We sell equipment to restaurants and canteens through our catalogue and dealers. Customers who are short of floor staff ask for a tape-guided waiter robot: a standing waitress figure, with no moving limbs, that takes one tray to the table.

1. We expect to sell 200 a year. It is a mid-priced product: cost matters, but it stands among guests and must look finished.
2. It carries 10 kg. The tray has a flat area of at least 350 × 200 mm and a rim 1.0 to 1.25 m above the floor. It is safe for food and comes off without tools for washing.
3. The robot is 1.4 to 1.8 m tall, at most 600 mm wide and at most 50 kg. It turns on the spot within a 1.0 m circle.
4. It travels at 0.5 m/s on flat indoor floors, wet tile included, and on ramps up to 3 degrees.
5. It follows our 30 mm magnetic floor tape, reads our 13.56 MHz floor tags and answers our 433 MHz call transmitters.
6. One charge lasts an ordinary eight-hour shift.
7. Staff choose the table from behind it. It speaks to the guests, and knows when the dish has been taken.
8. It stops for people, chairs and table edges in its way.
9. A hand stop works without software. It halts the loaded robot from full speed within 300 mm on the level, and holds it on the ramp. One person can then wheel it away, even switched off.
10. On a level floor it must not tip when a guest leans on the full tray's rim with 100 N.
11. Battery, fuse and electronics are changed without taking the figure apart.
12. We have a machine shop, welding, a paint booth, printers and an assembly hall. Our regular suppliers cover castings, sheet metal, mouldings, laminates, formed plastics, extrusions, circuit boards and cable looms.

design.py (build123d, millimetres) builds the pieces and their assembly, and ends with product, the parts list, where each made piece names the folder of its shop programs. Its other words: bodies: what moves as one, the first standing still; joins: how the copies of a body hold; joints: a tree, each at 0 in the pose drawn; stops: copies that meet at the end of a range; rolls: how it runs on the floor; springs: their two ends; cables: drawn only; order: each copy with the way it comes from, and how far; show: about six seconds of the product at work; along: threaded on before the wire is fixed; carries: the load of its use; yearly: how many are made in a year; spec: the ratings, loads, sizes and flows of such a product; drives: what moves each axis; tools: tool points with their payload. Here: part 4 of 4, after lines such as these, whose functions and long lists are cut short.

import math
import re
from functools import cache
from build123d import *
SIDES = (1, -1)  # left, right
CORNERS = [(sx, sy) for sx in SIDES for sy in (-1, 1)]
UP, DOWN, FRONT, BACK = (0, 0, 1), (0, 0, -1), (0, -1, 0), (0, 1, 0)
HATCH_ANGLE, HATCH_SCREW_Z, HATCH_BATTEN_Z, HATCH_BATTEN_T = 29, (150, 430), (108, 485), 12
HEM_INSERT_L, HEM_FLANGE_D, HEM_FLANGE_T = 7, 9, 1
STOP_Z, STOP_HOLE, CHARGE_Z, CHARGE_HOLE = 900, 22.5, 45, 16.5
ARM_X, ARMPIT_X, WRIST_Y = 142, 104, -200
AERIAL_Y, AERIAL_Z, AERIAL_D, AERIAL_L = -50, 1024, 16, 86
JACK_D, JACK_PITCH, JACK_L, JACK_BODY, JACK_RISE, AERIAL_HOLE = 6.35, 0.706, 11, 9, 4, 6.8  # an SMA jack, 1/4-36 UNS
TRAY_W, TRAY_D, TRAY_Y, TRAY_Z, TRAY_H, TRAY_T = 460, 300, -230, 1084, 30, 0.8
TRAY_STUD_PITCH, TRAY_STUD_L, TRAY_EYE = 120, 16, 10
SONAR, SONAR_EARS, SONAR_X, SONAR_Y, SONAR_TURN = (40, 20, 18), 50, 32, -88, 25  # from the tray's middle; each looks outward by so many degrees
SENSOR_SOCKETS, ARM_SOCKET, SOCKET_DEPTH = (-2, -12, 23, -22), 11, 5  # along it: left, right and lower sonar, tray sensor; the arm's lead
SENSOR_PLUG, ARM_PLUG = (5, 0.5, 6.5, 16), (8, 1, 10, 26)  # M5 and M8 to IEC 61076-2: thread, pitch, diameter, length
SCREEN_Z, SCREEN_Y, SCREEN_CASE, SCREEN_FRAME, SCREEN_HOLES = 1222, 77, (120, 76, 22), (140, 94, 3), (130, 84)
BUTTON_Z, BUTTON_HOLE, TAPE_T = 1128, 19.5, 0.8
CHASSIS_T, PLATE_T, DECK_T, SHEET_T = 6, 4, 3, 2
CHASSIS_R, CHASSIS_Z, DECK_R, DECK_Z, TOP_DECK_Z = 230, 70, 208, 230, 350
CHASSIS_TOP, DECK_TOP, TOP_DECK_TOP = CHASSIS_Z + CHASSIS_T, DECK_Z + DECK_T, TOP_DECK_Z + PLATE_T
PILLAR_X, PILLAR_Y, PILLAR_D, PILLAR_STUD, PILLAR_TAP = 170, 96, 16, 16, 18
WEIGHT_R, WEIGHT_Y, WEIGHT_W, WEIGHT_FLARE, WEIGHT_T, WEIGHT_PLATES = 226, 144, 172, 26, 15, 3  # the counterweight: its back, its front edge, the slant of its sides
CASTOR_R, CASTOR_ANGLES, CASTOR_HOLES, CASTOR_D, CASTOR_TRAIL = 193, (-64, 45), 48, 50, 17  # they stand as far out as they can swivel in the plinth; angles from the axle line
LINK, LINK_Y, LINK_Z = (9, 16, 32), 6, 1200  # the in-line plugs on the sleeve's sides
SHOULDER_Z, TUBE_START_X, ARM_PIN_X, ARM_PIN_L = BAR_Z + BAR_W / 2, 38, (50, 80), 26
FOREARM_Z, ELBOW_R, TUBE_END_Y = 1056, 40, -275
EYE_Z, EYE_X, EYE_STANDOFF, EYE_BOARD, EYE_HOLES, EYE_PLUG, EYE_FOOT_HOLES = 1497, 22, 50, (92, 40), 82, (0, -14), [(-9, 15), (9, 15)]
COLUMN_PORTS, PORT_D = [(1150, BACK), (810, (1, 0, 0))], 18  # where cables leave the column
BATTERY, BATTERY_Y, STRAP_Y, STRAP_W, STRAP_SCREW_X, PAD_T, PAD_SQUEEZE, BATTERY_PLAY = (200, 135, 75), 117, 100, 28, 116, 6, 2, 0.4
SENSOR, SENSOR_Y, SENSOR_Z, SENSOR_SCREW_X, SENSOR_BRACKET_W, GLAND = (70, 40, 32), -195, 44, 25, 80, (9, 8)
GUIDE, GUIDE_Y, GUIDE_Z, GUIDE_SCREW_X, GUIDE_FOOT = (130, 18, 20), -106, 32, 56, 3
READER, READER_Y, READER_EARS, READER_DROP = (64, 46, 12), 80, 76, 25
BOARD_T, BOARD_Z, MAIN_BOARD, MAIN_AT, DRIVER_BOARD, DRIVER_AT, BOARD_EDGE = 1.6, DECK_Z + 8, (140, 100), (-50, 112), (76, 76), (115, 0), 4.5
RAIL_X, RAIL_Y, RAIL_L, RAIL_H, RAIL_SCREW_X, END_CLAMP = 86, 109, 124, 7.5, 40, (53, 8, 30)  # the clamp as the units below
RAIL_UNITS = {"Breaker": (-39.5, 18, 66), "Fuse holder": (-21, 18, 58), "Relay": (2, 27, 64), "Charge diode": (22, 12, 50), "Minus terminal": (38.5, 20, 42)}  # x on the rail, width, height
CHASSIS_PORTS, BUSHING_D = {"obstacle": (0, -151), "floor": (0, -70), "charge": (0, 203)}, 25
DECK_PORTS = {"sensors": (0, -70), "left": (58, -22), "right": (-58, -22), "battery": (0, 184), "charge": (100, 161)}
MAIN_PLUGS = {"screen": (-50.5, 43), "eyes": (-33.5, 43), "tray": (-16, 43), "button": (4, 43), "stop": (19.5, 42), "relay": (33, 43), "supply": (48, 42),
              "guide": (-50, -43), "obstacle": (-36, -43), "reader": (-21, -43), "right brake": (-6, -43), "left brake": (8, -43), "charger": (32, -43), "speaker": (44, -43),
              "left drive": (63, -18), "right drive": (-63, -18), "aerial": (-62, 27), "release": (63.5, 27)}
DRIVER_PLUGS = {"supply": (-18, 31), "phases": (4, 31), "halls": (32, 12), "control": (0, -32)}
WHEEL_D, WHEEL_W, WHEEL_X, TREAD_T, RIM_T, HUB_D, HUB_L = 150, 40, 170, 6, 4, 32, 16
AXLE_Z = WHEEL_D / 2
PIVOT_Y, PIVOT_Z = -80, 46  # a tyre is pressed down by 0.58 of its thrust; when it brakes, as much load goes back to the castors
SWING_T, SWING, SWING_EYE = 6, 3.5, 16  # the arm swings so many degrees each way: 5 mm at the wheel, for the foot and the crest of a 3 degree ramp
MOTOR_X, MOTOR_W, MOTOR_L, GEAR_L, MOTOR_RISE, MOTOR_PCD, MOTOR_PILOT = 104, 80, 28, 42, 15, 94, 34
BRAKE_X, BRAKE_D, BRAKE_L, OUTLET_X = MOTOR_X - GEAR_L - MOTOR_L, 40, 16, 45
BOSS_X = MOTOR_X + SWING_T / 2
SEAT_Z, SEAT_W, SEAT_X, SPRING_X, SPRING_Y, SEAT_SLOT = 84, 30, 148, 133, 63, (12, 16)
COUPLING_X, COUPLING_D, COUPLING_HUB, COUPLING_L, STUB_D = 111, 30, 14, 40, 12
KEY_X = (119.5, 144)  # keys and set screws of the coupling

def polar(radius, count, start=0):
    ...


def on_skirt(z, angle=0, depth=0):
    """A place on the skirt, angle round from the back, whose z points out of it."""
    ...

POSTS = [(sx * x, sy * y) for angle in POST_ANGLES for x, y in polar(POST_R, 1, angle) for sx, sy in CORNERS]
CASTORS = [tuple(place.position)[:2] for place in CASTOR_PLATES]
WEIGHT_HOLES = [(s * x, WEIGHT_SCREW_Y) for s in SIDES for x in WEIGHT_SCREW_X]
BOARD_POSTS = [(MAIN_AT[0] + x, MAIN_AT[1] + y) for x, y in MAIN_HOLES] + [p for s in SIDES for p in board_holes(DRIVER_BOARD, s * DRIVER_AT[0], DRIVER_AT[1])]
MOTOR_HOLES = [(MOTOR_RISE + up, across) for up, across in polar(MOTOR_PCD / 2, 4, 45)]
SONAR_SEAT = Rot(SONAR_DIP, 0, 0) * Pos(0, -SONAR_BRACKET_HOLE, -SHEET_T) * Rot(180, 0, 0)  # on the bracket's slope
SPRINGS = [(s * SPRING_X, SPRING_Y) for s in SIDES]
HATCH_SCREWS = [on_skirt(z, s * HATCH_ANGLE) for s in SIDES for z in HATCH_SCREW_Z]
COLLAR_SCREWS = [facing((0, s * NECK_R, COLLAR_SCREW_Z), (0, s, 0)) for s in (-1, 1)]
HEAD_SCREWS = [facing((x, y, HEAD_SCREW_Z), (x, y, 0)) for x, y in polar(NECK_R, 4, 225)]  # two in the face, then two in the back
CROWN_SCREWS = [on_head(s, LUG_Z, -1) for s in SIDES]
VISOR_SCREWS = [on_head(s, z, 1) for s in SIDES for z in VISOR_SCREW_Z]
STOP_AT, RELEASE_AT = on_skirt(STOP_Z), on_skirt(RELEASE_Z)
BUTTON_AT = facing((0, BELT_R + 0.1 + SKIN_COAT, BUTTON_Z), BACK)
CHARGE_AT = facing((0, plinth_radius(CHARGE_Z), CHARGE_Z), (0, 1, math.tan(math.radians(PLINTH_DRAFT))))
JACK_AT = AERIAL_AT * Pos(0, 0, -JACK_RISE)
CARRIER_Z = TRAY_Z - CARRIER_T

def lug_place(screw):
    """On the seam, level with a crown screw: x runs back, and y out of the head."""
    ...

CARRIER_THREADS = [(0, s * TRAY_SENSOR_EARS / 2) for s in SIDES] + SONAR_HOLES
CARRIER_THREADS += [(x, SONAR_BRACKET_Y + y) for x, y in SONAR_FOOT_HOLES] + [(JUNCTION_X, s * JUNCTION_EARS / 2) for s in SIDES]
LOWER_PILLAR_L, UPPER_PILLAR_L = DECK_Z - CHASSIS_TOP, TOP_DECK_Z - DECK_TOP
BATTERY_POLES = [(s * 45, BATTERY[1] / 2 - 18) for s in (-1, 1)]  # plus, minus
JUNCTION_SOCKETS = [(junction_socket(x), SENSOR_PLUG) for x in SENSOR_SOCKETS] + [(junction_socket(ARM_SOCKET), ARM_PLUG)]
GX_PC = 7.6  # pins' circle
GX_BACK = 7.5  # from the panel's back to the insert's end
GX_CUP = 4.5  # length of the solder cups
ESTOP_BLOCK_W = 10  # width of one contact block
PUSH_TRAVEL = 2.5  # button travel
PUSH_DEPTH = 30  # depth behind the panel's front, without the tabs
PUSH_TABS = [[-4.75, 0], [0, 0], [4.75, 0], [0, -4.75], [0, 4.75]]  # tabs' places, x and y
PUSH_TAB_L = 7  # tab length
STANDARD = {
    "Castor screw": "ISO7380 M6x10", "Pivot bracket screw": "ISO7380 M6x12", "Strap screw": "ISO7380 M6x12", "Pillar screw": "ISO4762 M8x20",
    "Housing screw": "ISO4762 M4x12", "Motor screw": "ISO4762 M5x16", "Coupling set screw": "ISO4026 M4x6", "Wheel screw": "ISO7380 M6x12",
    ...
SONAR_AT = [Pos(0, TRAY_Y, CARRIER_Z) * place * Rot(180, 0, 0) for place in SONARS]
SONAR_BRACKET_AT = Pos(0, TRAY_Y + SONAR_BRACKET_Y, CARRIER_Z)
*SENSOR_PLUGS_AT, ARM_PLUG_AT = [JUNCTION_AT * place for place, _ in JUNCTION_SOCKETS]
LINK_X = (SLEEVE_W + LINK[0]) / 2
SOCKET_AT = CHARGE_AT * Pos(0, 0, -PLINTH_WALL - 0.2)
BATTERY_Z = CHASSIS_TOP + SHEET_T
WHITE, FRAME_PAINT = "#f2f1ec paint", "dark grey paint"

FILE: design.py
MADE = {
    ("ABS", WHITE): ["Skirt front", "Skirt back", "Hatch", "Plinth", "Torso front", "Torso back", "Screen pad", "Face shell", "Head back",
                     "Left arm inner", "Left arm outer", "Right arm inner", "Right arm outer", "Left hand", "Right hand"],
    ("ABS", "white plastic"): ["Skirt batten", "Hatch batten", "Hem ring", "Waist ring", "Belt web", "Torso batten", "Shoulder batten", "Head hoop", "Head lug", "Arm batten",
                               "Left visor block", "Right visor block"],
    ("ABS", "black paint"): ["Belt"],
    ("acrylic", "#5c0d12 clear"): ["Visor"],
    ("acrylic", "black plastic"): ["Sensor window"],
    ("stainless steel 304", "stainless steel"): ["Tray"],
    ("mild steel S235", FRAME_PAINT): ["Chassis", "Middle deck", "Top deck", "Column", "Nut bar", "Column flange", "Skirt post", "Shoulder sleeve", "Shoulder bar", "Neck post",
                                       "Left swing arm", "Right swing arm", "Pivot boss", "Counterweight"],
    ("mild steel S235", "black paint"): ["Sonar bracket"],
    ("mild steel S235", "zinc steel"): ["Pivot bracket", "Battery tray", "Battery strap", "Left arm tube", "Right arm tube", "Speaker bracket"],
    ("free-cutting steel 11SMnPb30", "zinc steel"): ["Lower pillar", "Upper pillar", "Guide rod"],
    ("steel C45", "blackened steel"): ["Axle", "Inner spacer", "Outer spacer"],
    ("stainless steel 303", "stainless steel"): ["Pivot pin"],
    ("spring steel", "blackened steel"): ["Spring"],
    ("aluminium 6061-T6", "aluminium"): ["Bearing housing", "Wheel hub", "Neck spigot"],
    ("aluminium 5052-H32", "aluminium"): ["Sensor bracket", "Guide bracket", "Eye bracket", "Tray carrier"],
    ("rubber NR", "black rubber"): ["Tyre", "Buffer"],
    ("foam", "black rubber"): ["Battery pad"],
    ("FR4", "green plastic"): ["Main board", "Driver board"],
    ("FR4", "#5c0d12 plastic"): ["Eye board"],
}


def thread(d, pitch, start, end, male=False):
    return {"male": male, "d": d, "pitch": pitch, "from": list(start), "to": list(end)}


def bought(name, material, finish, grams, *threads, **more):
    return {"bought": name, "material": material, "finish": finish, "grams": grams, **({"threads": list(threads)} if threads else {}), **more}


def standoff(length):
    return bought(f"male-female hexagon standoff M3 x {length} + 6, 5.5 across flats, brass", "brass", "brass", round(0.2226 * length, 2),
                  thread(3, 0.5, (0, 0, -0.75), (0, 0, -6), True), thread(3, 0.5, (0, 0, length), (0, 0, length - 6)))


GEARMOTOR = "flat brushless gear motor 24 V 50 W with Hall sensors, 3000 rpm, spur gearbox 40:1, 80 mm square, 4.5 N m, with spring-applied brake, 1.6 N m at the output"
CASTOR = "short-trail swivel castor for guided vehicles, top plate 60 x 60, 50 x 20 rubber, trail 17, 40 kg"
COUPLING = "jaw coupling 30 x 40, bores 12 with keyways, spider 98 Shore A, 12.5 N m"
SPEAKER = "full-range loudspeaker 78 x 78 x 34, 8 ohm, 10 W"
SCREEN = "touch screen 5 inch with serial port at logic level, panel case, 12 V 2 W"
STOP = "emergency stop button 22 mm, 40 mm head, twist release, 2 NC"
BUTTON = "panel push button 19 mm, latching, flush, 5 A, lit 12 V"
RELEASE = "panel push button 19 mm, momentary, flush, 5 A"
SOCKET = "GX aviation connector, 16 mm panel socket, 3 pins, 125 V, 7 A"
PENNY_WASHER = "large or penny washer ISO7093 M6, 18 x 1.6, zinc steel"
BOUGHT = {
    "Gearmotor case": bought(GEARMOTOR, "aluminium", "dark grey paint", 1500, *[thread(5, 0.8, (x, y, MOTOR_X), (x, y, MOTOR_X - 12)) for x, y in MOTOR_HOLES]),
    "Gearmotor shaft": bought(GEARMOTOR, "steel", "bright steel", 35),
    "Coupling motor hub": bought(COUPLING, "aluminium", "aluminium", 30, thread(4, 0.7, (COUPLING_D / 2, 0, KEY_X[0]), (STUB_D / 2 + 1.8, 0, KEY_X[0]))),
    "Coupling axle hub": bought(COUPLING, "aluminium", "aluminium", 30, thread(4, 0.7, (COUPLING_D / 2, 0, KEY_X[1]), (STUB_D / 2 + 1.8, 0, KEY_X[1]))),
    "Coupling spider": bought(COUPLING, "TPU", "red plastic", 6),
    "Coupling key": bought("parallel key DIN6885 A 4 x 4 x 10, steel C45", "steel C45", "bright steel", 1.1),
    "Wheel key": bought("parallel key DIN6885 A 5 x 5 x 12, steel C45", "steel C45", "bright steel", 2.1),
    "Bearing inner ring": {"bought": "BEARING 6002"},
    "Bearing outer ring": {"bought": "BEARING 6002"},
    "Bearing circlip": bought("bore circlip DIN 472 32 x 1.2, groove 33.7 x 1.3", "spring steel", "blackened steel", 2.2, flexible=True),
    "Pivot clip": {"bought": "DIN6799 8"},
    "Pivot bush": bought("flanged plain bush 10 x 12 x 10, flange 18, plastic", "filled pa6 with solid lubricant", "dark grey plastic", 0.7),
    "Pivot bracket dowel": bought(f"slotted spring pin ISO 8752 6 x {CHASSIS_T + PLATE_T}, heavy duty, 26.04 kN", "spring steel", "oiled spring steel", 1.6),
    "Arm pin": bought(f"slotted spring pin ISO 8752 6 x {ARM_PIN_L}, heavy duty, 26.04 kN", "spring steel", "oiled spring steel", 3.4),
    "Rivet nut": bought("blind rivet nut M4, flat head, sheet 0.5-3, steel", "zinc steel", "zinc steel", 1.38, thread(4, 0.7, (0, 0, -5.5), (0, 0, -10))),
    "Hand sleeve": bought("round steel spacer M5 x 30, plain, outside 8", "zinc steel", "zinc steel", 6.6),
    **{name: bought(PENNY_WASHER, "steel", "zinc steel", 2.8) for name in ("Wheel washer", "Stop washer", "Sleeve washer")},
    "Hem insert": bought("flanged heat-set insert M5 x 7, flange 9 x 1, brass", "brass", "brass", 1.1, thread(5, 0.8, (0, 0, HEM_FLANGE_T), (0, 0, -HEM_INSERT_L))),
    "Plinth washer": bought("flat rubber washer 9 x 14 x 2, EPDM, 50 Shore A", "rubber EPDM", "black rubber", 0.2),
    "Tray stud": bought(f"weld stud ISO 13918 PT M4 x {TRAY_STUD_L}, stainless", "stainless steel 304", "stainless steel", 1.5, thread(4, 0.7, (0, 0, 2), (0, 0, TRAY_STUD_L), True)),
    "Tray nut": {"bought": "DIN466 M4", "finish": "blackened steel"},
    "Castor plate": bought(CASTOR, "zinc steel", "zinc steel", 86),
    "Castor fork": bought(CASTOR, "zinc steel", "zinc steel", 93),
    "Castor wheel": bought(CASTOR, "rubber", "grey rubber", 33),
    "Battery": bought("lithium iron phosphate battery pack 24 V 15 Ah with protection board, thermistor and covered terminals", "ABS", "blue plastic", 3800),
    "Mounting rail": bought("top-hat rail EN 60715 35 x 7.5", "steel", "zinc steel", 44),
    "Breaker": bought("circuit breaker 16 A, 60 V dc, one pole, for top-hat rail", "PA6", "white plastic", 110),
    "Fuse holder": bought("fuse holder for top-hat rail with fuse 10 x 38, 12 A", "PA6", "grey plastic", 60),
    "Relay": bought("power relay 16 A, 30 V dc, coil 12 V 0.9 W, on socket for top-hat rail", "PA6", "black plastic", 85),
    "Charge diode": bought("blocking diode module 10 A, 60 V, for top-hat rail", "PA6", "green plastic", 35),
    "End clamp": bought("end clamp 8 mm for top-hat rail", "PA6", "grey plastic", 8),
    "Minus terminal": bought("distribution terminal block, 6 ways, 40 A, for top-hat rail", "PA6", "blue plastic", 45),
    "Chassis bushing": bought(f"nylon snap bushing for a 25 mm hole, 22 mm bore, {CHASSIS_T} mm panel", "PA6", "black plastic", 1.5),
    "Deck bushing": bought("nylon snap bushing for a 25 mm hole, 22 mm bore, 3 mm panel", "PA6", "black plastic", 1),
    "Flange bushing": bought("nylon snap bushing for a 32 mm hole, 29 mm bore, 4 mm panel", "PA6", "black plastic", 1.5),
    "Column bushing": bought("nylon snap bushing for an 18 mm hole, 15 mm bore, 1.5 mm panel", "PA6", "black plastic", 0.6),
    "Guide sensor": bought("magnetic tape guide sensor, 8 points, serial at logic level, 12 V 0.6 W", "aluminium", "black paint", 110,
                           *[thread(4, 0.7, (s * GUIDE_SCREW_X, 0, 0), (s * GUIDE_SCREW_X, 10, 0)) for s in SIDES]),
    "Obstacle sensor": bought("infrared area sensor for guided vehicles, fan of 110 degrees to 2 m, open-collector outputs for its slow and stop zones, 12 V 1.5 W", "ABS", "black plastic", 110,
                              *[thread(4, 0.7, (s * SENSOR_SCREW_X, 0, 0), (s * SENSOR_SCREW_X, 0, 10)) for s in SIDES]),
    "Ultrasonic sensor": bought("ultrasonic distance sensor, boxed, cone of 60 degrees to 2 m, pulse-width output, 3.3 V 0.03 W", "ABS", "black plastic", 14),
    "Tag reader": bought("RFID tag reader 13.56 MHz, boxed, serial at logic level, 5 V 0.5 W", "ABS", "black plastic", 40),
    "Reader standoff": standoff(READER_DROP),
    "Eye standoff": standoff(EYE_STANDOFF),
    "Speaker frame": bought(SPEAKER, "zinc steel", "zinc steel", 112),
    "Speaker magnet": bought(SPEAKER, "hard ferrite", "black ferrite", 62),
    "Speaker cone": bought(SPEAKER, "paper", "black paper", 3, flexible=True),
    "Speaker terminals": bought(SPEAKER, "tinned brass on fibre board", "tin", 0.52),
    "Screen case": bought(SCREEN, "ABS", "black plastic", 150),
    "Screen tape": bought("double-sided acrylic foam tape, 0.8 thick", "foam", "white plastic", 2),
    "Screen glass": bought(SCREEN, "glass", "#2030a8 plastic", 20),
    "Stop button body": bought(STOP, "pa6", "black plastic", 14, thread(22, 1.5, (0, 0, -13), (0, 0, -0.5), True)),
    "Stop button head": bought(STOP, "pa6", "red plastic", 14),
    "Stop button nut": bought(STOP, "pa6", "grey plastic", 4, thread(22, 1.5, (0, 0, -8), (0, 0, -2))),
    "Stop button contacts": bought(STOP, "pa6", "grey plastic", 28),
    "Power button body": bought(BUTTON, "stainless steel 304", "stainless steel", 21.6, thread(19, 1, (0, 0, 0), (0, 0, -16), True)),
    "Power button cap": bought(BUTTON, "stainless steel 304", "stainless steel", 3.6),
    "Power button nut": bought(BUTTON, "nickel brass", "nickel", 4.2, thread(19, 1, (0, 0, -2), (0, 0, -5))),
    "Release button body": bought(RELEASE, "stainless steel 304", "stainless steel", 21.6, thread(19, 1, (0, 0, 0), (0, 0, -16), True)),
    "Release button cap": bought(RELEASE, "stainless steel 304", "stainless steel", 3.6),
    "Release button nut": bought(RELEASE, "nickel brass", "nickel", 4.2, thread(19, 1, (0, 0, -2), (0, 0, -5))),
    "Charge socket shell": bought(SOCKET, "zinc alloy, nickel plated", "nickel", 9.6, thread(16, 1, (0, 0, 0), (0, 0, 11.5), True)),
    "Charge socket insert": bought(SOCKET, "phenolic", "black plastic", 1.2),
    "Charge socket pins": bought(SOCKET, "brass, silver plated", "brass", 1.36),
    "Charge socket nut": bought(SOCKET, "brass, nickel plated", "nickel", 1.4, thread(16, 1, (0, 0, 2), (0, 0, 4))),
    "Aerial": bought("rubber stub aerial 433 MHz with SMA plug", "TPU", "#332c40 plastic", 22, thread(JACK_D, JACK_PITCH, (0, 0, 0), (0, 0, JACK_L - JACK_RISE))),
    "Aerial jack": bought("right-angle SMA bulkhead jack for RG316", "brass", "nickel", 6, thread(JACK_D, JACK_PITCH, (0, 0, 0), (0, 0, JACK_L), True)),
    "Aerial link": bought("in-line coaxial plug and socket for RG316, latching, on an adhesive base", "PA6", "blue plastic", 6),
    "Tray link": bought("in-line plug and socket, 6 poles, latching, on an adhesive base", "PA6", "black plastic", 4),
    "Junction box": bought("passive sensor distribution box, four M5 ports and one M8, potted, IP67", "PA6", "black plastic", 20,
                           *[thread(d, pitch, place.position, (place * Pos(0, 0, -SOCKET_DEPTH - 1)).position) for place, (d, pitch, *_) in JUNCTION_SOCKETS]),
    **{name: bought(f"moulded round cable plug M{d}, {poles} poles, keyed, tightened by hand, IP67", "PA6", "black plastic", grams, thread(d, pitch, (0, 0, 0), (0, 0, -SOCKET_DEPTH), True))
       for name, (d, pitch, *_), poles, grams in (("Sensor plug", SENSOR_PLUG, 3, 2), ("Arm plug", ARM_PLUG, 6, 6))},
    "Tray sensor": bought("infrared reflective sensor, boxed, 3.3 V 0.07 W", "ABS", "black plastic", 5),
    "Tray lens": bought("clear snap-in lens for a 10 mm hole, panel 0.8", "PC", "clear", 0.5),
    "Scarf": bought("neck scarf, polyester satin, 50 x 50 cm", "fabric", "#c02a78 fabric", 30),  # its folds and knot are one solid
}
pieces = {name: {"folder": name.lower().replace(" ", "_"), "material": material, "finish": finish} for (material, finish), names in MADE.items() for name in names}
pieces |= BOUGHT | {name: {"bought": size} for name, size in STANDARD.items()}
pieces["Crown screw"]["finish"] = WHITE
pieces["Upper pillar"]["threads"] = [thread(8, 1.25, (0, 0, -2.5), (0, 0, -PILLAR_STUD), True)]
pieces["Lower pillar"]["threads"] = [thread(8, 1.25, (0, 0, LOWER_PILLAR_L), (0, 0, LOWER_PILLAR_L - PILLAR_TAP))]


def copies(name, count, start=0):
    return [f"{name}-{start + k + 1}" for k in range(count)]


def of_side(k, *kinds):
    """The copies on side k (0 left, 1 right); each kind is a name, or a name and how many a side has."""
    return [c for kind in kinds for name, count in [kind if isinstance(kind, tuple) else (kind, 1)] for c in copies(name, count, k * count)]


def put(names, way=None, travel=40, **more):
    return {"put": [names] if isinstance(names, str) else names, **({"from": [round(v, 4) for v in way], "travel": travel} if way else {}), **more}


def group(name, steps, way=None, travel=40):
    return [{"group": name, "steps": steps}, put("@" + name, way, travel)]


def way_of(place):
    return tuple(Plane(place).z_dir)


RAIL_COPIES = [f"{name}-1" for name in RAIL_UNITS] + copies("End clamp", 2)
bodies = {"frame": ["Chassis-1"], "stop button": ["Stop button head-1"], "power button": ["Power button cap-1"], "release button": ["Release button cap-1"]}
joints = [{"name": "stop button", "type": "slide", "on": "frame", "moves": "stop button", "at": STOP_AT.position, "axis": -Vector(way_of(STOP_AT)), "range": [0, 5]},
          {"name": "power button", "type": "slide", "on": "frame", "moves": "power button", "at": BUTTON_AT.position, "axis": FRONT, "range": [0, PUSH_TRAVEL]},
          {"name": "release button", "type": "slide", "on": "frame", "moves": "release button", "at": RELEASE_AT.position, "axis": -Vector(way_of(RELEASE_AT)), "range": [0, PUSH_TRAVEL]}]
joins = [["Column-1", "Column flange-1", "weld"], ["Nut bar-1", "Column-1", "weld"], ["Shoulder bar-1", "Shoulder sleeve-1", "weld"], ["Neck post-1", "Shoulder bar-1", "weld"],  # MIG fillets
         *[[c, "Chassis-1", "weld"] for c in copies("Skirt post", len(POSTS))],  # MIG fillets, in the jig in which the plate is then drilled
         ["Sensor window-1", "Plinth-1", "glue"], ["Belt web-1", "Belt-1", "glue"], ["Skirt front-1", "Skirt back-1", "glue"], ["Torso front-1", "Torso back-1", "glue"], ["Screen tape-1", "Torso back-1", "glue"], ["Screen pad-1", "Screen tape-1", "glue"],
         ["Left visor block-1", "Face shell-1", "glue"], ["Right visor block-1", "Face shell-1", "glue"], ["Head hoop-1", "Face shell-1", "glue"], ["Battery pad-1", "Battery strap-1", "glue"],
         ["Aerial jack-1", "Arm batten-2", "glue"], ["Tray link-1", "Shoulder sleeve-1", "glue"], ["Aerial link-1", "Shoulder sleeve-1", "glue"],
         *[[c, "Tray-1", "weld"] for c in copies("Tray stud", 2)],  # by capacitor discharge, which leaves the top face clean
         ["Tray lens-1", "Tray-1", "snap"],  # it is also bedded in food-grade silicone, against spills
         ["Charge socket insert-1", "Charge socket shell-1", "glue"], ["Charge socket pins-1", "Charge socket insert-1", "glue"], ["Screen glass-1", "Screen case-1", "glue"]]  # these three come joined, as sold
joins += [[inside, shell, "glue"] for shell in ("Skirt front-1", "Skirt back-1") for inside in ["Hem ring-1", "Waist ring-1", *copies("Skirt batten", 2)]]
joins += [[inside, shell, "glue"] for shell in ("Torso front-1", "Torso back-1") for inside in copies("Torso batten", 2) + copies("Shoulder batten", 2)]
joins += [[c, "Skirt back-1", "glue"] for c in copies("Hatch batten", 2)] + [[c, "Head hoop-1", "glue"] for c in copies("Head lug", 2)]
# The inserts are knurled and set hot, the standoffs clinched and the rivet nuts folded behind the wall
joins += [[c, "Hem ring-1", "press"] for c in copies("Hem insert", len(POSTS))] + [[c, f"Hatch batten-{k + 1}", "press"] for k in (0, 1) for c in of_side(k, ("Hatch insert", 2))]
joins += [[c, lug, "press"] for c, lug in zip(copies("Crown insert", 2), copies("Head lug", 2))]
joins += [[c, "Middle deck-1", "press"] for c in copies("Board standoff", len(BOARD_POSTS))] + [[c, "Column-1", "crimp"] for c in copies("Rivet nut", 2)]
joins += [[c, "Mounting rail-1", "snap"] for c in RAIL_COPIES]
joins += [[c, host, "snap"] for name, count, host in (("Chassis bushing", len(CHASSIS_PORTS), "Chassis-1"), ("Deck bushing", len(DECK_PORTS), "Middle deck-1"), ("Flange bushing", 1, "Column flange-1"),
                                                      ("Column bushing", len(COLUMN_PORTS), "Column-1")) for c in copies(name, count)]
stops, springs, drives, drive_steps, arm_steps = [], [], [], [], []

for k, (x, y) in enumerate(CASTORS, 1):
    bodies |= {f"castor {k} fork": [f"Castor fork-{k}"], f"castor {k} wheel": [f"Castor wheel-{k}"]}
    joints += [{"name": f"castor {k} swivel", "type": "hinge", "on": "frame", "moves": f"castor {k} fork", "at": (x, y, CHASSIS_Z), "axis": UP},
               {"name": f"castor {k} wheel", "type": "hinge", "on": f"castor {k} fork", "moves": f"castor {k} wheel", "at": (x, y + CASTOR_TRAIL, CASTOR_D / 2), "axis": (1, 0, 0)}]

for k, (s, side) in enumerate(zip(SIDES, ("left", "right"))):
    Side, n, outward, inward = side.title(), k + 1, (s, 0, 0), (-s, 0, 0)
    swing, wheel = f"{side} swing arm", f"{side} wheel"
    inner, outer, spacers, keys, set_screws, bushes, clips = (of_side(k, (name, 2)) for name in ("Bearing inner ring", "Bearing outer ring", "Inner spacer", "Coupling key", "Coupling set screw", "Pivot bush", "Pivot clip"))
    coupling = of_side(k, "Coupling motor hub", "Coupling spider", "Coupling axle hub")
    bodies[swing] = [f"{Side} swing arm-1", *bushes, *outer, *of_side(k, "Pivot boss", "Bearing housing", ("Housing screw", 4), "Outer spacer", "Bearing circlip", "Gearmotor case", ("Motor screw", 4))]
    bodies[wheel] = [*of_side(k, "Axle", "Gearmotor shaft", "Wheel key", "Wheel hub", "Tyre", "Wheel washer", "Wheel screw"), *inner, *spacers, *keys, *set_screws, *coupling]
    joints += [{"name": f"{side} suspension", "type": "hinge", "on": "frame", "moves": swing, "at": (s * BOSS_X, PIVOT_Y, PIVOT_Z), "axis": (1, 0, 0), "range": [-SWING, SWING]},
               {"name": wheel, "type": "hinge", "on": swing, "moves": wheel, "at": (s * WHEEL_X, 0, AXLE_Z), "axis": (1, 0, 0)}]
    stops += [{"joint": f"{side} suspension", "at": angle, "between": [f"{Side} swing arm-1", f"{stop}-{n}"]} for angle, stop in ((-SWING, "Stop washer"), (SWING, "Buffer"))]
    springs.append({"copy": f"Spring-{n}", "from": ["frame", (*SPRINGS[k], DECK_Z)], "to": [swing, (*SPRINGS[k], SEAT_Z)]})
    drives.append({"joint": wheel, "by": of_side(k, "Gearmotor case", "Gearmotor shaft"), "rated": 4.5, "peak": 8, "speed": 450, "brake": True})
    joins += [[f"Pivot boss-{n}", f"{Side} swing arm-1", "weld"], [f"Tyre-{n}", f"Wheel hub-{n}", "overmould"], [f"Buffer-{n}", f"Guide rod-{n}", "glue"], [f"Bearing circlip-{n}", f"Bearing housing-{n}", "snap"],
              *[[c, f"Pivot boss-{n}", "press"] for c in bushes], *[[c, f"Axle-{n}", "press"] for c in inner], *[[c, f"Pivot pin-{n}", "snap"] for c in clips],
              *[[c, host, "press"] for c in of_side(k, ("Arm pin", 2)) for host in ("Shoulder bar-1", f"{Side} arm tube-1")],
              *[[c, host, "press"] for c in of_side(k, ("Pivot bracket dowel", 2)) for host in ("Chassis-1", f"Pivot bracket-{n}")],
              *[[f"{Side} arm inner-1", shell, "glue"] for shell in (f"{Side} arm outer-1", "Torso front-1", "Torso back-1")],
              *[[c, f"{Side} arm {shell}-1", "glue"] for c in (f"Arm batten-{n}", f"{Side} hand-1") for shell in ("inner", "outer")]]
    drive_steps += group(f"{side} drive", [
        put(f"{Side} swing arm-1"), put(f"Pivot boss-{n}", outward), put(bushes[0], outward, 15), put(bushes[1], inward, 15),
        put(f"Bearing housing-{n}", outward, 20), put(of_side(k, ("Housing screw", 4)), outward, 15),
        *group(f"{side} axle", [put(f"Axle-{n}"), put([inner[0], outer[0]], outward, 50), put(spacers[0], outward), put(f"Outer spacer-{n}", outward), put([inner[1], outer[1]], outward), put(keys[1], UP, 10)], outward, 60),
        put(f"Bearing circlip-{n}", outward, 30), put(coupling, inward, 50), put(set_screws[1], UP, 25),
        *group(f"{side} motor", [put(of_side(k, "Gearmotor case", "Gearmotor shaft")), put(keys[0], UP, 10)], inward, 30),
        put(of_side(k, ("Motor screw", 4)), outward, 15), put(set_screws[0], UP, 25), put(spacers[1], outward, 25), put(f"Wheel key-{n}", UP, 10),
        *group(f"{side} tyre", [put(f"Wheel hub-{n}"), put(f"Tyre-{n}", in_place="poured")], outward, 60),  # the tread is pressed and cured onto the hub
        put(f"Wheel washer-{n}", outward, 10), put(f"Wheel screw-{n}", outward, 15), put(f"Spring-{n}", UP),
    ], DOWN, 230) + [put(f"Pivot pin-{n}", outward, 70), put(clips, DOWN, 20), put(f"Stop washer-{n}", DOWN, 20), put(f"Guide rod nut-{n}", DOWN, 20)]
    jack = [put("Aerial jack-1", outward, 15)] if side == "right" else []
    arm_steps += group(f"{side} arm", [put(f"{Side} arm tube-1"), put(f"Arm batten-{n}", outward, 30), *jack, put(f"{Side} arm inner-1", inward, 120), put(f"{Side} arm outer-1", outward, 60), put(f"{Side} hand-1", FRONT, 100)], outward, 70)

# The skirt, and the torso with its arms, are each bonded, filled, sanded and painted on the bench, before buttons and screen go in.
# The arms stand 2 mm off while the torso's halves are closed, and are then turned in about their forearms and bonded to it.
# Battery, fuse, relay, boards and speaker are changed through the hatch; the screen, and through its opening the power button, from the back; the eyes through the face's opening, with the visor off.
# Castors, floor sensors and drives are changed from below: with its leads unplugged, a drive drops out when its pivot pin and its guide rod's nut are off.
# The upper figure lifts off the column once the eyes are unplugged, and the two screws and the plugs behind the screen undone; that bares the belt's screws, and frees the skirt.
# The stop button's contacts are wired on the bench and clipped on through the waist; their plug and the release button's are reached through the hatch.
# The left arm's lead, with a plug at each end, is laid in before the arm is closed. The carrier, and each sensor on it, is unplugged at the junction box.
order = [
    put("Chassis-1"), put(copies("Skirt post", len(POSTS)), UP, 10), put(copies("Chassis bushing", len(CHASSIS_PORTS)), UP, 15),
    *[put([f"Castor {part}-{k}" for part in ("plate", "fork", "wheel")], DOWN, 20) for k in range(1, 5)], put(copies("Castor screw", 16), DOWN, 12),
    put(copies("Pivot bracket dowel", 4), UP, 15), put(copies("Pivot bracket", 2), DOWN), put(copies("Pivot bracket screw", 4), DOWN, 60), put(copies("Lower pillar", 4), UP), put(copies("Pillar screw", 4), DOWN, 20),
    *group("obstacle sensor", [put("Sensor bracket-1"), put("Obstacle sensor-1", FRONT), put(copies("Obstacle sensor screw", 2), BACK, 15)], DOWN, 15),
    *group("guide", [put("Guide bracket-1"), put("Guide sensor-1", BACK), put(copies("Guide sensor screw", 2), FRONT, 15)], DOWN, 15), put(copies("Sensor bracket screw", 4), DOWN, 10),
    put(copies("Reader standoff", 2), DOWN, 10), put("Tag reader-1", DOWN, 15), put(copies("Reader screw", 2), DOWN, 12),
    put("Battery tray-1", UP), put("Battery-1", UP),
    *group("strap", [put("Battery strap-1"), put("Battery pad-1", DOWN, 90)], UP, 90), put(copies("Strap screw", 2), UP, 15),
    *group("deck", [put("Middle deck-1"), put(copies("Board standoff", len(BOARD_POSTS)), DOWN, 12), put(copies("Deck bushing", len(DECK_PORTS)), UP, 10),
                    put("Mounting rail-1", UP), put(copies("Rail screw", 2), UP, 15), put(copies("Rail nut", 2), DOWN, 10),
                    put(copies("Guide rod", 2), DOWN), put(copies("Guide rod screw", 2), UP, 15), put(copies("Buffer", 2), DOWN, 60)], UP, 130),
    put(copies("Upper pillar", 4), UP, 20), *drive_steps,
    put(RAIL_COPIES, UP, 15), put(["Main board-1", *copies("Driver board", 2)], UP), put(copies("Board screw", len(BOARD_POSTS)), UP, 10),
    *group("mast", [*group("column", [put("Column flange-1"), put("Column-1", UP), put("Nut bar-1", UP, 70)]), put("Flange bushing-1", DOWN, 15), put("Top deck-1", DOWN), put(copies("Flange screw", 4), UP, 25), put(copies("Flange nut", 4), DOWN, 20)], UP, 60),
    put(copies("Pillar screw", 4, 4), UP, 20), *[put(f"Column bushing-{k}", way, 10) for k, (_, way) in enumerate(COLUMN_PORTS, 1)], put(copies("Rivet nut", 2), FRONT, 15),
    *group("speaker", [put("Speaker bracket-1"), put([f"Speaker {part}-1" for part in ("frame", "magnet", "cone", "terminals")], FRONT, 45), put(copies("Speaker screw", 4), FRONT, 10),
                       put(copies("Speaker nut", 4), BACK, 10)], FRONT, 15), put(copies("Speaker bracket screw", 2), FRONT, 20),
    put(copies("Plinth washer", len(POSTS)), UP, 10), *group("plinth", [put("Plinth-1"), put("Sensor window-1", BACK, 30)], UP, 1260),
    put([f"Charge socket {part}-1" for part in ("shell", "insert", "pins")], -Vector(way_of(CHARGE_AT)), 20), put("Charge socket nut-1", way_of(CHARGE_AT), 15),
    *[put(c, DOWN, 70) for c in copies("Counterweight", WEIGHT_PLATES)], put(copies("Counterweight screw", len(WEIGHT_HOLES)), DOWN, 55),
    *group("skirt", [
        *group("hem", [put("Hem ring-1"), put(copies("Hem insert", len(POSTS)), DOWN, 10)]), put("Skirt front-1", FRONT, 300), put(["Waist ring-1", *copies("Skirt batten", 2)], BACK, 300),
        *group("skirt back", [put("Skirt back-1"), put(copies("Hatch batten", 2), FRONT, 260), *[put(f"Hatch insert-{k}", way_of(place), 15) for k, place in enumerate(HATCH_SCREWS, 1)]], BACK, 300),
        put(["Release button body-1", "Release button cap-1"], way_of(RELEASE_AT), 45), put("Release button nut-1", -Vector(way_of(RELEASE_AT))),
        put(["Stop button body-1", "Stop button head-1"], way_of(STOP_AT), 20), put("Stop button nut-1", -Vector(way_of(STOP_AT)), 15), put("Stop button contacts-1", -Vector(way_of(STOP_AT)), 15)], UP, 1180),
    put(copies("Skirt screw", len(POSTS)), DOWN), *group("belt", [put("Belt-1"), put("Belt web-1", DOWN, 15)], UP, 230), put(copies("Belt screw", 4), UP, 20),
    *group("upper figure", [
        *group("shoulders", [put("Shoulder bar-1"), put("Shoulder sleeve-1", DOWN), put("Neck post-1", UP)]), put("Tray link-1", (1, 0, 0)), put("Aerial link-1", (-1, 0, 0)),
        *arm_steps, put(copies("Arm pin", 4), BACK, 30), put("Neck spigot-1", UP), put(copies("Neck set screw", 2), (1, 0, 0), 25),
        *group("chest", [put("Torso front-1"), put(copies("Torso batten", 2) + copies("Shoulder batten", 2), BACK)], FRONT, 420),
        *group("back", [put("Torso back-1"), put("Screen tape-1", BACK), put("Screen pad-1", BACK)], BACK, 100),
        *[put(f"Neck screw-{k}", way_of(place), 12) for k, place in enumerate(COLLAR_SCREWS, 1)],
        put(["Power button body-1", "Power button cap-1"], BACK, 45), put("Power button nut-1", FRONT)], UP, 320),
    put(copies("Sleeve washer", 2), BACK, 60), put(copies("Sleeve screw", 2), BACK, 70), put(["Screen case-1", "Screen glass-1"], BACK), put(copies("Screen screw", 4), BACK, 15), put("Aerial-1", DOWN, 10),
    put("Eye bracket-1", UP), put(copies("Eye bracket screw", 2), UP, 12), put(copies("Eye standoff", 2), FRONT, 10), put(copies("Eye standoff nut", 2), BACK, 10),
    put("Eye board-1", FRONT), put(copies("Board screw", 2, len(BOARD_POSTS)), FRONT, 10),
    *group("face", [put("Face shell-1"), put(["Left visor block-1", "Right visor block-1"], BACK, 90), *group("hoop", [
        put("Head hoop-1"), *[put(f"Head lug-{k}", -Plane(lug_place(place)).y_dir, 15) for k, place in enumerate(CROWN_SCREWS, 1)],
        *[put(f"Crown insert-{k}", way_of(place), 10) for k, place in enumerate(CROWN_SCREWS, 1)]], BACK)], FRONT, 100), put("Head back-1", BACK, 60),
    *[put(f"Neck screw-{k}", way_of(place), 12) for k, place in enumerate(HEAD_SCREWS, 3)], *[put(f"Crown screw-{k}", way_of(place), 12) for k, place in enumerate(CROWN_SCREWS, 1)],
    put("Visor-1", FRONT, 90), *[put(f"Visor screw-{k}", way_of(place), 18) for k, place in enumerate(VISOR_SCREWS, 1)],
    put(copies("Hand sleeve", 4), UP, 35), *group("carrier", [
        put("Tray carrier-1"), put(["Tray sensor-1", "Junction box-1", *copies("Ultrasonic sensor", 2)], DOWN),
        *group("lower sonar", [put("Sonar bracket-1"), put("Ultrasonic sensor-3", way_of(SONAR_SEAT), 10), put(copies("Tray sensor screw", 2, len(CARRIER_THREADS)), way_of(SONAR_SEAT), 10)], DOWN),
        put(copies("Tray sensor screw", len(CARRIER_THREADS)), DOWN, 10), put(copies("Sensor plug", len(SENSOR_SOCKETS)), way_of(ARM_PLUG_AT), 10)], UP),
    put(copies("Hand screw", 4), UP, 50), put(copies("Hand nut", 4), DOWN, 15), put("Arm plug-1", path=[[10, 0, 0], [0, 0, -40], [0, -TRAY_D, 0]]),
    put("Hatch-1", BACK), *[put(f"Hatch screw-{k}", way_of(place), 18) for k, place in enumerate(HATCH_SCREWS, 1)],
    {"group": "tray", "steps": [put("Tray-1"), put(copies("Tray stud", 2), DOWN, 10), put("Tray lens-1", UP, 10)]}, put("@tray", path=[[0, 0, TRAY_STUD_L + 2], [0, -TRAY_D, 0]]),
    put(copies("Tray nut", 2), DOWN, 15), put("Scarf-1", in_place="tied"),
]

# Supply rails
#   24 V, 12 A: battery > breaker > fuse. All returns meet at the minus terminal.
#   24 V charge, 3 A: socket > diode > fuse, so that the socket's pins are dead; the charger's plug grounds the third pin, which bars driving.
#   24 V drives, 2 x 5 A peak: fuse > relay contact > both driver boards, on 1.5 mm2 wires.
#   24 V logic, 1.5 A: fuse > main board's own fuse > power button > its two converters, and the stop button's second contact.
#   24 V behind that contact, 0.4 A: each driver's controller through its control cable, and the two brakes' coils, 3 W each, which a transistor switches together with the relay.
#   24 V release, 0.25 A: main board's fuse > release button > both brakes' coils. While it is held the robot can be wheeled, stopped or switched off; a diode keeps the drivers dead.
#   24 V return, 2 A: both driver boards > the relay's read-back lead > a diode on the main board > fuse. The battery takes what the motors generate while the robot is wheeled.
#   12 V, 1 A, from the main board: screen, guide sensor, obstacle sensor, eyes, the button's lamp, and the relay's coil through the stop button's first contact.
#   5 V, 1 A, from the main board: loudspeaker and tag reader; 3.3 V from that: controller, radio, and through the left arm's lead and the junction box the tray sensor and three ultrasonic sensors.
# Each gearmotor has a phase cable and a Hall cable to its driver board, and a brake lead to the main board. Only the two brakes' plugs are alike there.
# The stop button needs no controller: it drops the relay, cuts the drivers' controllers, and lets both brakes close, as any loss of power does.
# The brakes stop the loaded robot at 1 m/s2, too gently to lift its rear castors, and hold it on a ramp; the controller itself changes speed at 0.5 m/s2, and at 0.2 on a ramp.
# The controller reads back the relay's contact, and parks with a tenth of the charge left, which serves the release button. The robot never backs: it turns on the spot.
# It stops for the obstacle sensor, for an echo ahead of the tray, for one from below that is nearer than the floor, or when the motors' amplified current shows 20 N more than the run needs:
# 31 N cruising, 58 N starting and 70 N starting on a ramp, all within the 71 N with which the tyres grip wet tile.
# A cable of several cores is drawn as one, without its plugs and the ties that lace the loom
PLUG_Z = BOARD_Z + BOARD_T + 1


def cable(d, finish, *corners, start="frame"):
    """A cable through these corners, each rounded; its first straight is fast to the body start."""
    corners = [Vector(c) for c in corners]
    ways = [(b - a).normalized() for a, b in zip(corners, corners[1:])]
    through = [(corners[0], ways[0])]
    for corner, before, after in zip(corners[1:], ways, ways[1:]):
        reach = 3.3 * d * math.tan(math.radians(before.get_angle(after)) / 2) + 0.5
        through += [(corner - before * reach, before), (corner + after * reach, after)]
    through.append((corners[-1], ways[-1]))
    return {"d": d, "finish": finish, "through": [[start if k < 2 else "frame", [round(v, 2) for v in p], [round(v, 3) for v in way]] for k, (p, way) in enumerate(through)]}


def plug(name, shift=0):
    return MAIN_AT[0] + MAIN_PLUGS[name][0] + shift, MAIN_AT[1] + MAIN_PLUGS[name][1], PLUG_Z


def driver_plug(s, name, shift=0):
    return s * DRIVER_AT[0] + DRIVER_PLUGS[name][0] + shift, DRIVER_AT[1] + DRIVER_PLUGS[name][1], PLUG_Z


def terminal(name, end, shift=0):
    x, _, height = RAIL_UNITS[name]
    return RAIL_X + x + shift, RAIL_Y + 30 * end, DECK_TOP + RAIL_H + 0.62 * height - (0 if abs(shift) > 3 else 2.9)


def over(a, b, z):
    """Up from a, across at height z, and down to b."""
    return [a, (a[0], a[1], z), (b[0], b[1], z), b]


def up_column(name, x, y, z, shift=0):
    return over(plug(name, shift), (x, y, 0), z)[:3]


def in_port(port, x, y, z=0):
    return port[0] + x, port[1] + y, z


def to_floor(name, x, y, z):
    """From a plug on the main board down through the deck, to the height z."""
    return over(plug(name), in_port(DECK_PORTS["sensors"], x, y, z), 261 + y)


def from_battery(pole, x, end, z):
    port = in_port(DECK_PORTS["battery"], x, 0)
    return [*over(pole, port, 185)[:3], *over(port, end, z)[1:]]


def from_socket(x, y, end, z):
    """Up behind the battery, and round its side, so that it can be lifted out."""
    low, high = in_port(CHASSIS_PORTS["charge"], -x, -y), in_port(DECK_PORTS["charge"], 2 - x, -y)
    return [behind(SOCKET_AT, x, y, -GX_BACK - GX_CUP), (*low[:2], CHARGE_Z + y), (*low[:2], 114 + x), (high[0] + 10, low[1] - 8, 114 + x),
            in_port(high, 8, 0, 160), in_port(high, 0, 0, 205), *over(high, end, z)[1:]]


def behind(place, x, y, z):
    return (place * Pos(x, y, z)).position


def to_stop_button(k, across, end):
    """Beside the hatch and up the skirt's back, to which it is tied, into one end of a contact block."""
    start, lane, x = plug("stop", 2.2 * (k - 1.5)), 1.5 - k, across * ESTOP_BLOCK_W / 2
    skirt = [on_skirt(z, angle - lane, depth).position for z, angle, depth in ((400, 5 - HATCH_ANGLE, 24), (520, 5 - HATCH_ANGLE, 9), (790, 0, 9))]
    block_end = ((-50, -62), (34, -62), (34, -39), (14, -39)) if end > 0 else ((-50, -39), (-14, -39))
    return [start, (*start[:2], 345), *skirt, *[behind(STOP_AT, x, y, z) for y, z in block_end]]


def to_release_button(k):
    """Up the other side of the hatch, and onto one of the button's tabs from behind."""
    start, tabs = Vector(plug("release")) + Vector(BACK) * 3 * (k - 0.5), -PUSH_DEPTH - PUSH_TAB_L  # the plug's two poles stand 3 apart
    skirt = [on_skirt(z, HATCH_ANGLE - 5 - k, depth).position for z, depth in ((400, 24), (520, 9))]
    return [start, (start.X, start.Y, 350), *skirt, *[behind(RELEASE_AT, PUSH_TABS[k][0], y, z) for y, z in ((-60, tabs - 16), (0, tabs - 16), (0, tabs + 1))]]


def to_junction(place, lane, *corners):
    """Through these corners under the carrier, along the junction box in a lane of its own, and into the tail of a sensor's plug."""
    tail, turn = (behind(place, 0, 0, SENSOR_PLUG[3] + z) for z in (0, 10 + 4 * lane))
    return [*corners, (turn.X, *tuple(corners[-1])[1:]), turn, tail]


def to_link(name, s, z):
    """Up the column and out at its back, to the in-line plug on side s."""
    port = COLUMN_PORTS[0][0] + 4.5
    return [*up_column(name, 5 * s, -9, z), (5 * s, -9, port - 50), (3 * s, -9, port), (3 * s, 33, port), (s * LINK_X, 33, port), (s * LINK_X, LINK_Y, port), (s * LINK_X, LINK_Y, LINK_Z - LINK[2] / 2)]


def down_arm(s):
    """From the in-line plug through the armhole to the elbow."""
    return [(s * x, y, z) for x, y, z in ((LINK_X, LINK_Y, LINK_Z + LINK[2] / 2), (LINK_X, LINK_Y, 1236), (85, 8, 1240), (104, 14, 1250), (ARM_X - 14, 18, 1244), (ARM_X - 14, 14, 1150), (ARM_X - 14, 8, 1065))]


RED, BLACK, GREY = "red plastic", "black plastic", "grey plastic"
POLES = [(x, BATTERY_Y + y, BATTERY_Z + BATTERY[2] + 8) for x, y in BATTERY_POLES]
cables = [
    cable(3, RED, *from_battery(POLES[0], -5, terminal("Breaker", 1), 305)),
    cable(3, BLACK, *from_battery(POLES[1], 5, terminal("Minus terminal", 1), 290)),
    cable(2.5, RED, *over(terminal("Breaker", -1), terminal("Fuse holder", -1), 298)),
    cable(3, RED, *over(terminal("Fuse holder", 1), terminal("Relay", 1), 298)),
    cable(2, RED, *over(terminal("Relay", 1, 2.6), plug("supply", -2.5), 325)),
    cable(2, BLACK, *over(terminal("Minus terminal", 1, -6), plug("supply", 2.5), 315)),
    cable(3, GREY, *over(plug("relay", -2), terminal("Relay", 1, 9), 331)),
    cable(2, GREY, *over(plug("relay", 4), terminal("Relay", -1, 9), 341)),
    cable(2, RED, *over(terminal("Charge diode", -1), terminal("Fuse holder", 1, -2.6), 320)),
    *[cable(2, colour, *from_socket(x, y, end, z))
      for (x, y), colour, end, z in zip(polar(GX_PC / 2, 3, 270), (GREY, BLACK, RED), (plug("charger"), terminal("Minus terminal", 1, 6), terminal("Charge diode", 1)), (337, 296, 302))],
    cable(3.5, GREY, *up_column("screen", 4, 10, 308), (4, 10, 1110), (3, 0, 1135), (3, 0, 1150), (3, 42, 1150), (3, 42, SCREEN_Z - 25), (3, SCREEN_Y - SCREEN_CASE[2], SCREEN_Z - 25)),
    *[cable(2.5, colour, *up_column("button", x - 1, 10, 300, shift), (x - 1, 10, 1110), (x, 0, 1135), (x, 0, 1150), (x, 35, 1150), (tab_x, 36, BUTTON_Z + tab_z + 1.4))  # twin leads: contact, lamp
      for colour, x, shift, (tab_x, tab_z) in ((RED, -4.5, -2.5, PUSH_TABS[0]), (GREY, -1.5, 2.5, PUSH_TABS[4]))],
    *[cable(2, RED, *to_stop_button(k, across, end)) for k, (across, end) in enumerate(CORNERS)],
    *[cable(1.5, colour, *to_release_button(k)) for k, colour in enumerate((RED, GREY))],

    cable(3, BLACK, *up_column("speaker", 8, -2, 284), (8, -2, 810), (36, -2, 810), (52, -40, 850), (52, -45, 890), (25, -48, 897), (3, -58, 899)),
    cable(3, GREY, *up_column("eyes", -8, -5, 284), (-8, -5, 1160), (0, -5, 1185), (0, -5, 1400), (0, -25, EYE_Z + EYE_PLUG[1]), (0, -EYE_STANDOFF + 1, EYE_Z + EYE_PLUG[1])),
    cable(3, BLACK, *to_link("tray", 1, 272)),
    cable(3, BLACK, *down_arm(1), (ARM_X - 16, -60, FOREARM_Z - 4), (ARM_X - 15, -160, FOREARM_Z), (ARM_X - 15, WRIST_Y - 7, FOREARM_Z), (ARM_X - 38, WRIST_Y - 9, FOREARM_Z),
          *[behind(ARM_PLUG_AT, 0, 0, ARM_PLUG[3] + z) for z in (32, 0)]),
    *[cable(2.5, BLACK, *to_junction(socket, lane, behind(place, 0, -SONAR[1] / 2, 4), behind(place, 0, -SONAR[1] - 4, 4), (s * 22, TRAY_Y - 42 - 4 * lane, CARRIER_Z - 4)))
      for s, lane, place, socket in zip(SIDES, (2, 1), SONAR_AT, SENSOR_PLUGS_AT)],
    cable(2.5, BLACK, *to_junction(SENSOR_PLUGS_AT[2], 0, behind(SONAR_BRACKET_AT * SONAR_SEAT, SONAR[0] / 2, 0, 12))),
    cable(2.5, BLACK, *to_junction(SENSOR_PLUGS_AT[3], 0, *[(x, TRAY_Y + y, CARRIER_Z - 4) for x, y in ((-9, 0), (-19, 0), (-19, -42))])),
    cable(2.8, BLACK, *to_link("aerial", -1, 277)),
    cable(2.8, BLACK, *down_arm(-1), (15 - ARM_X, AERIAL_Y + 14, FOREARM_Z - 14), behind(JACK_AT, JACK_BODY / 2, 0, -JACK_BODY / 2)),
    cable(3.5, BLACK, *to_floor("guide", -5, 4, GUIDE_Z), (-5, GUIDE_Y + GUIDE_FOOT + GUIDE[1], GUIDE_Z)),
    cable(3, BLACK, *to_floor("reader", 5, 4, CHASSIS_Z - READER_DROP - 6), (5, READER_Y - READER[1] / 2, CHASSIS_Z - READER_DROP - 6)),
    cable(3.5, GREY, *to_floor("obstacle", 0, -5, 200), *[in_port(CHASSIS_PORTS["obstacle"], 0, 0, z) for z in (120, SENSOR_Z)], (0, SENSOR_Y + GLAND[1], SENSOR_Z)),
]
for s, side in zip(SIDES, ("left", "right")):
    port, outlet = DECK_PORTS[side], (s * OUTLET_X, AXLE_Z + MOTOR_RISE + MOTOR_W / 2 + 2)
    cables += [cable(3, RED, *over(terminal("Relay", -1, 2 * s), driver_plug(s, "supply", -2.5), 332)),
               cable(3, BLACK, *over(terminal("Minus terminal", -1, 2 * s), driver_plug(s, "supply", 2.5), 326)),
               cable(4, GREY, *over(plug(f"{side} drive"), driver_plug(s, "control"), 298))]
    cables += [cable(d, BLACK, (outlet[0], y, outlet[1]), (outlet[0], y, 158), (s * 75, y + 20, 178), in_port(port, 0, y / 1.5, 208), *over(in_port(port, 0, y / 1.5), driver_plug(s, name), z)[1:], start=f"{side} swing arm")
               for d, y, name, z in ((5, -6, "phases", 280), (4, 6, "halls", 290))]
    brake = s * (BRAKE_X - BRAKE_L / 2)
    cables.append(cable(3, GREY, (brake, 0, AXLE_Z + MOTOR_RISE + BRAKE_D / 2), (brake, 0, 158), (s * 36, 20, 180), in_port(port, -6 * s, 0, 208),
                        *over(in_port(port, -6 * s, 0), plug(f"{side} brake"), 270)[1:], start=f"{side} swing arm"))

product = {
    "name": "Restaurant waiter robot",
    "yearly": 200,
    "pieces": pieces,
    "bodies": bodies,
    "joins": joins,
    "joints": joints,
    "stops": stops,
    "springs": springs,
    "drives": drives,
    "rolls": {"along": FRONT, "wheels": [["left wheel", "Tyre-1"], ["right wheel", "Tyre-2"], *[[f"castor {k} wheel", f"Castor wheel-{k}"] for k in range(1, 5)]]},
    "tools": [{"on": "Tray-1", "at": (0, TRAY_Y, TRAY_Z + TRAY_T), "payload_kg": 10}],
    "carries": [{"on": ["Tray-1"], "newtons": 100}],
    "cables": cables,
    "order": order,
    "show": [{"move": {"power button": 2.5}, "seconds": 0.4}, {"light": True, "seconds": 0.5}, {"move": {"roll": 500}, "seconds": 2.2},
             {"move": {"roll": 500}, "seconds": 0.8}, {"move": {"roll": 800}, "seconds": 1.7}, {"move": {"stop button": 5}, "seconds": 0.4}, {"move": {"release button": 2.5}, "seconds": 0.3}],
    "spec": {"grams": 40000, "volts": 24, "watts": 130, "run_hours": 8},
}
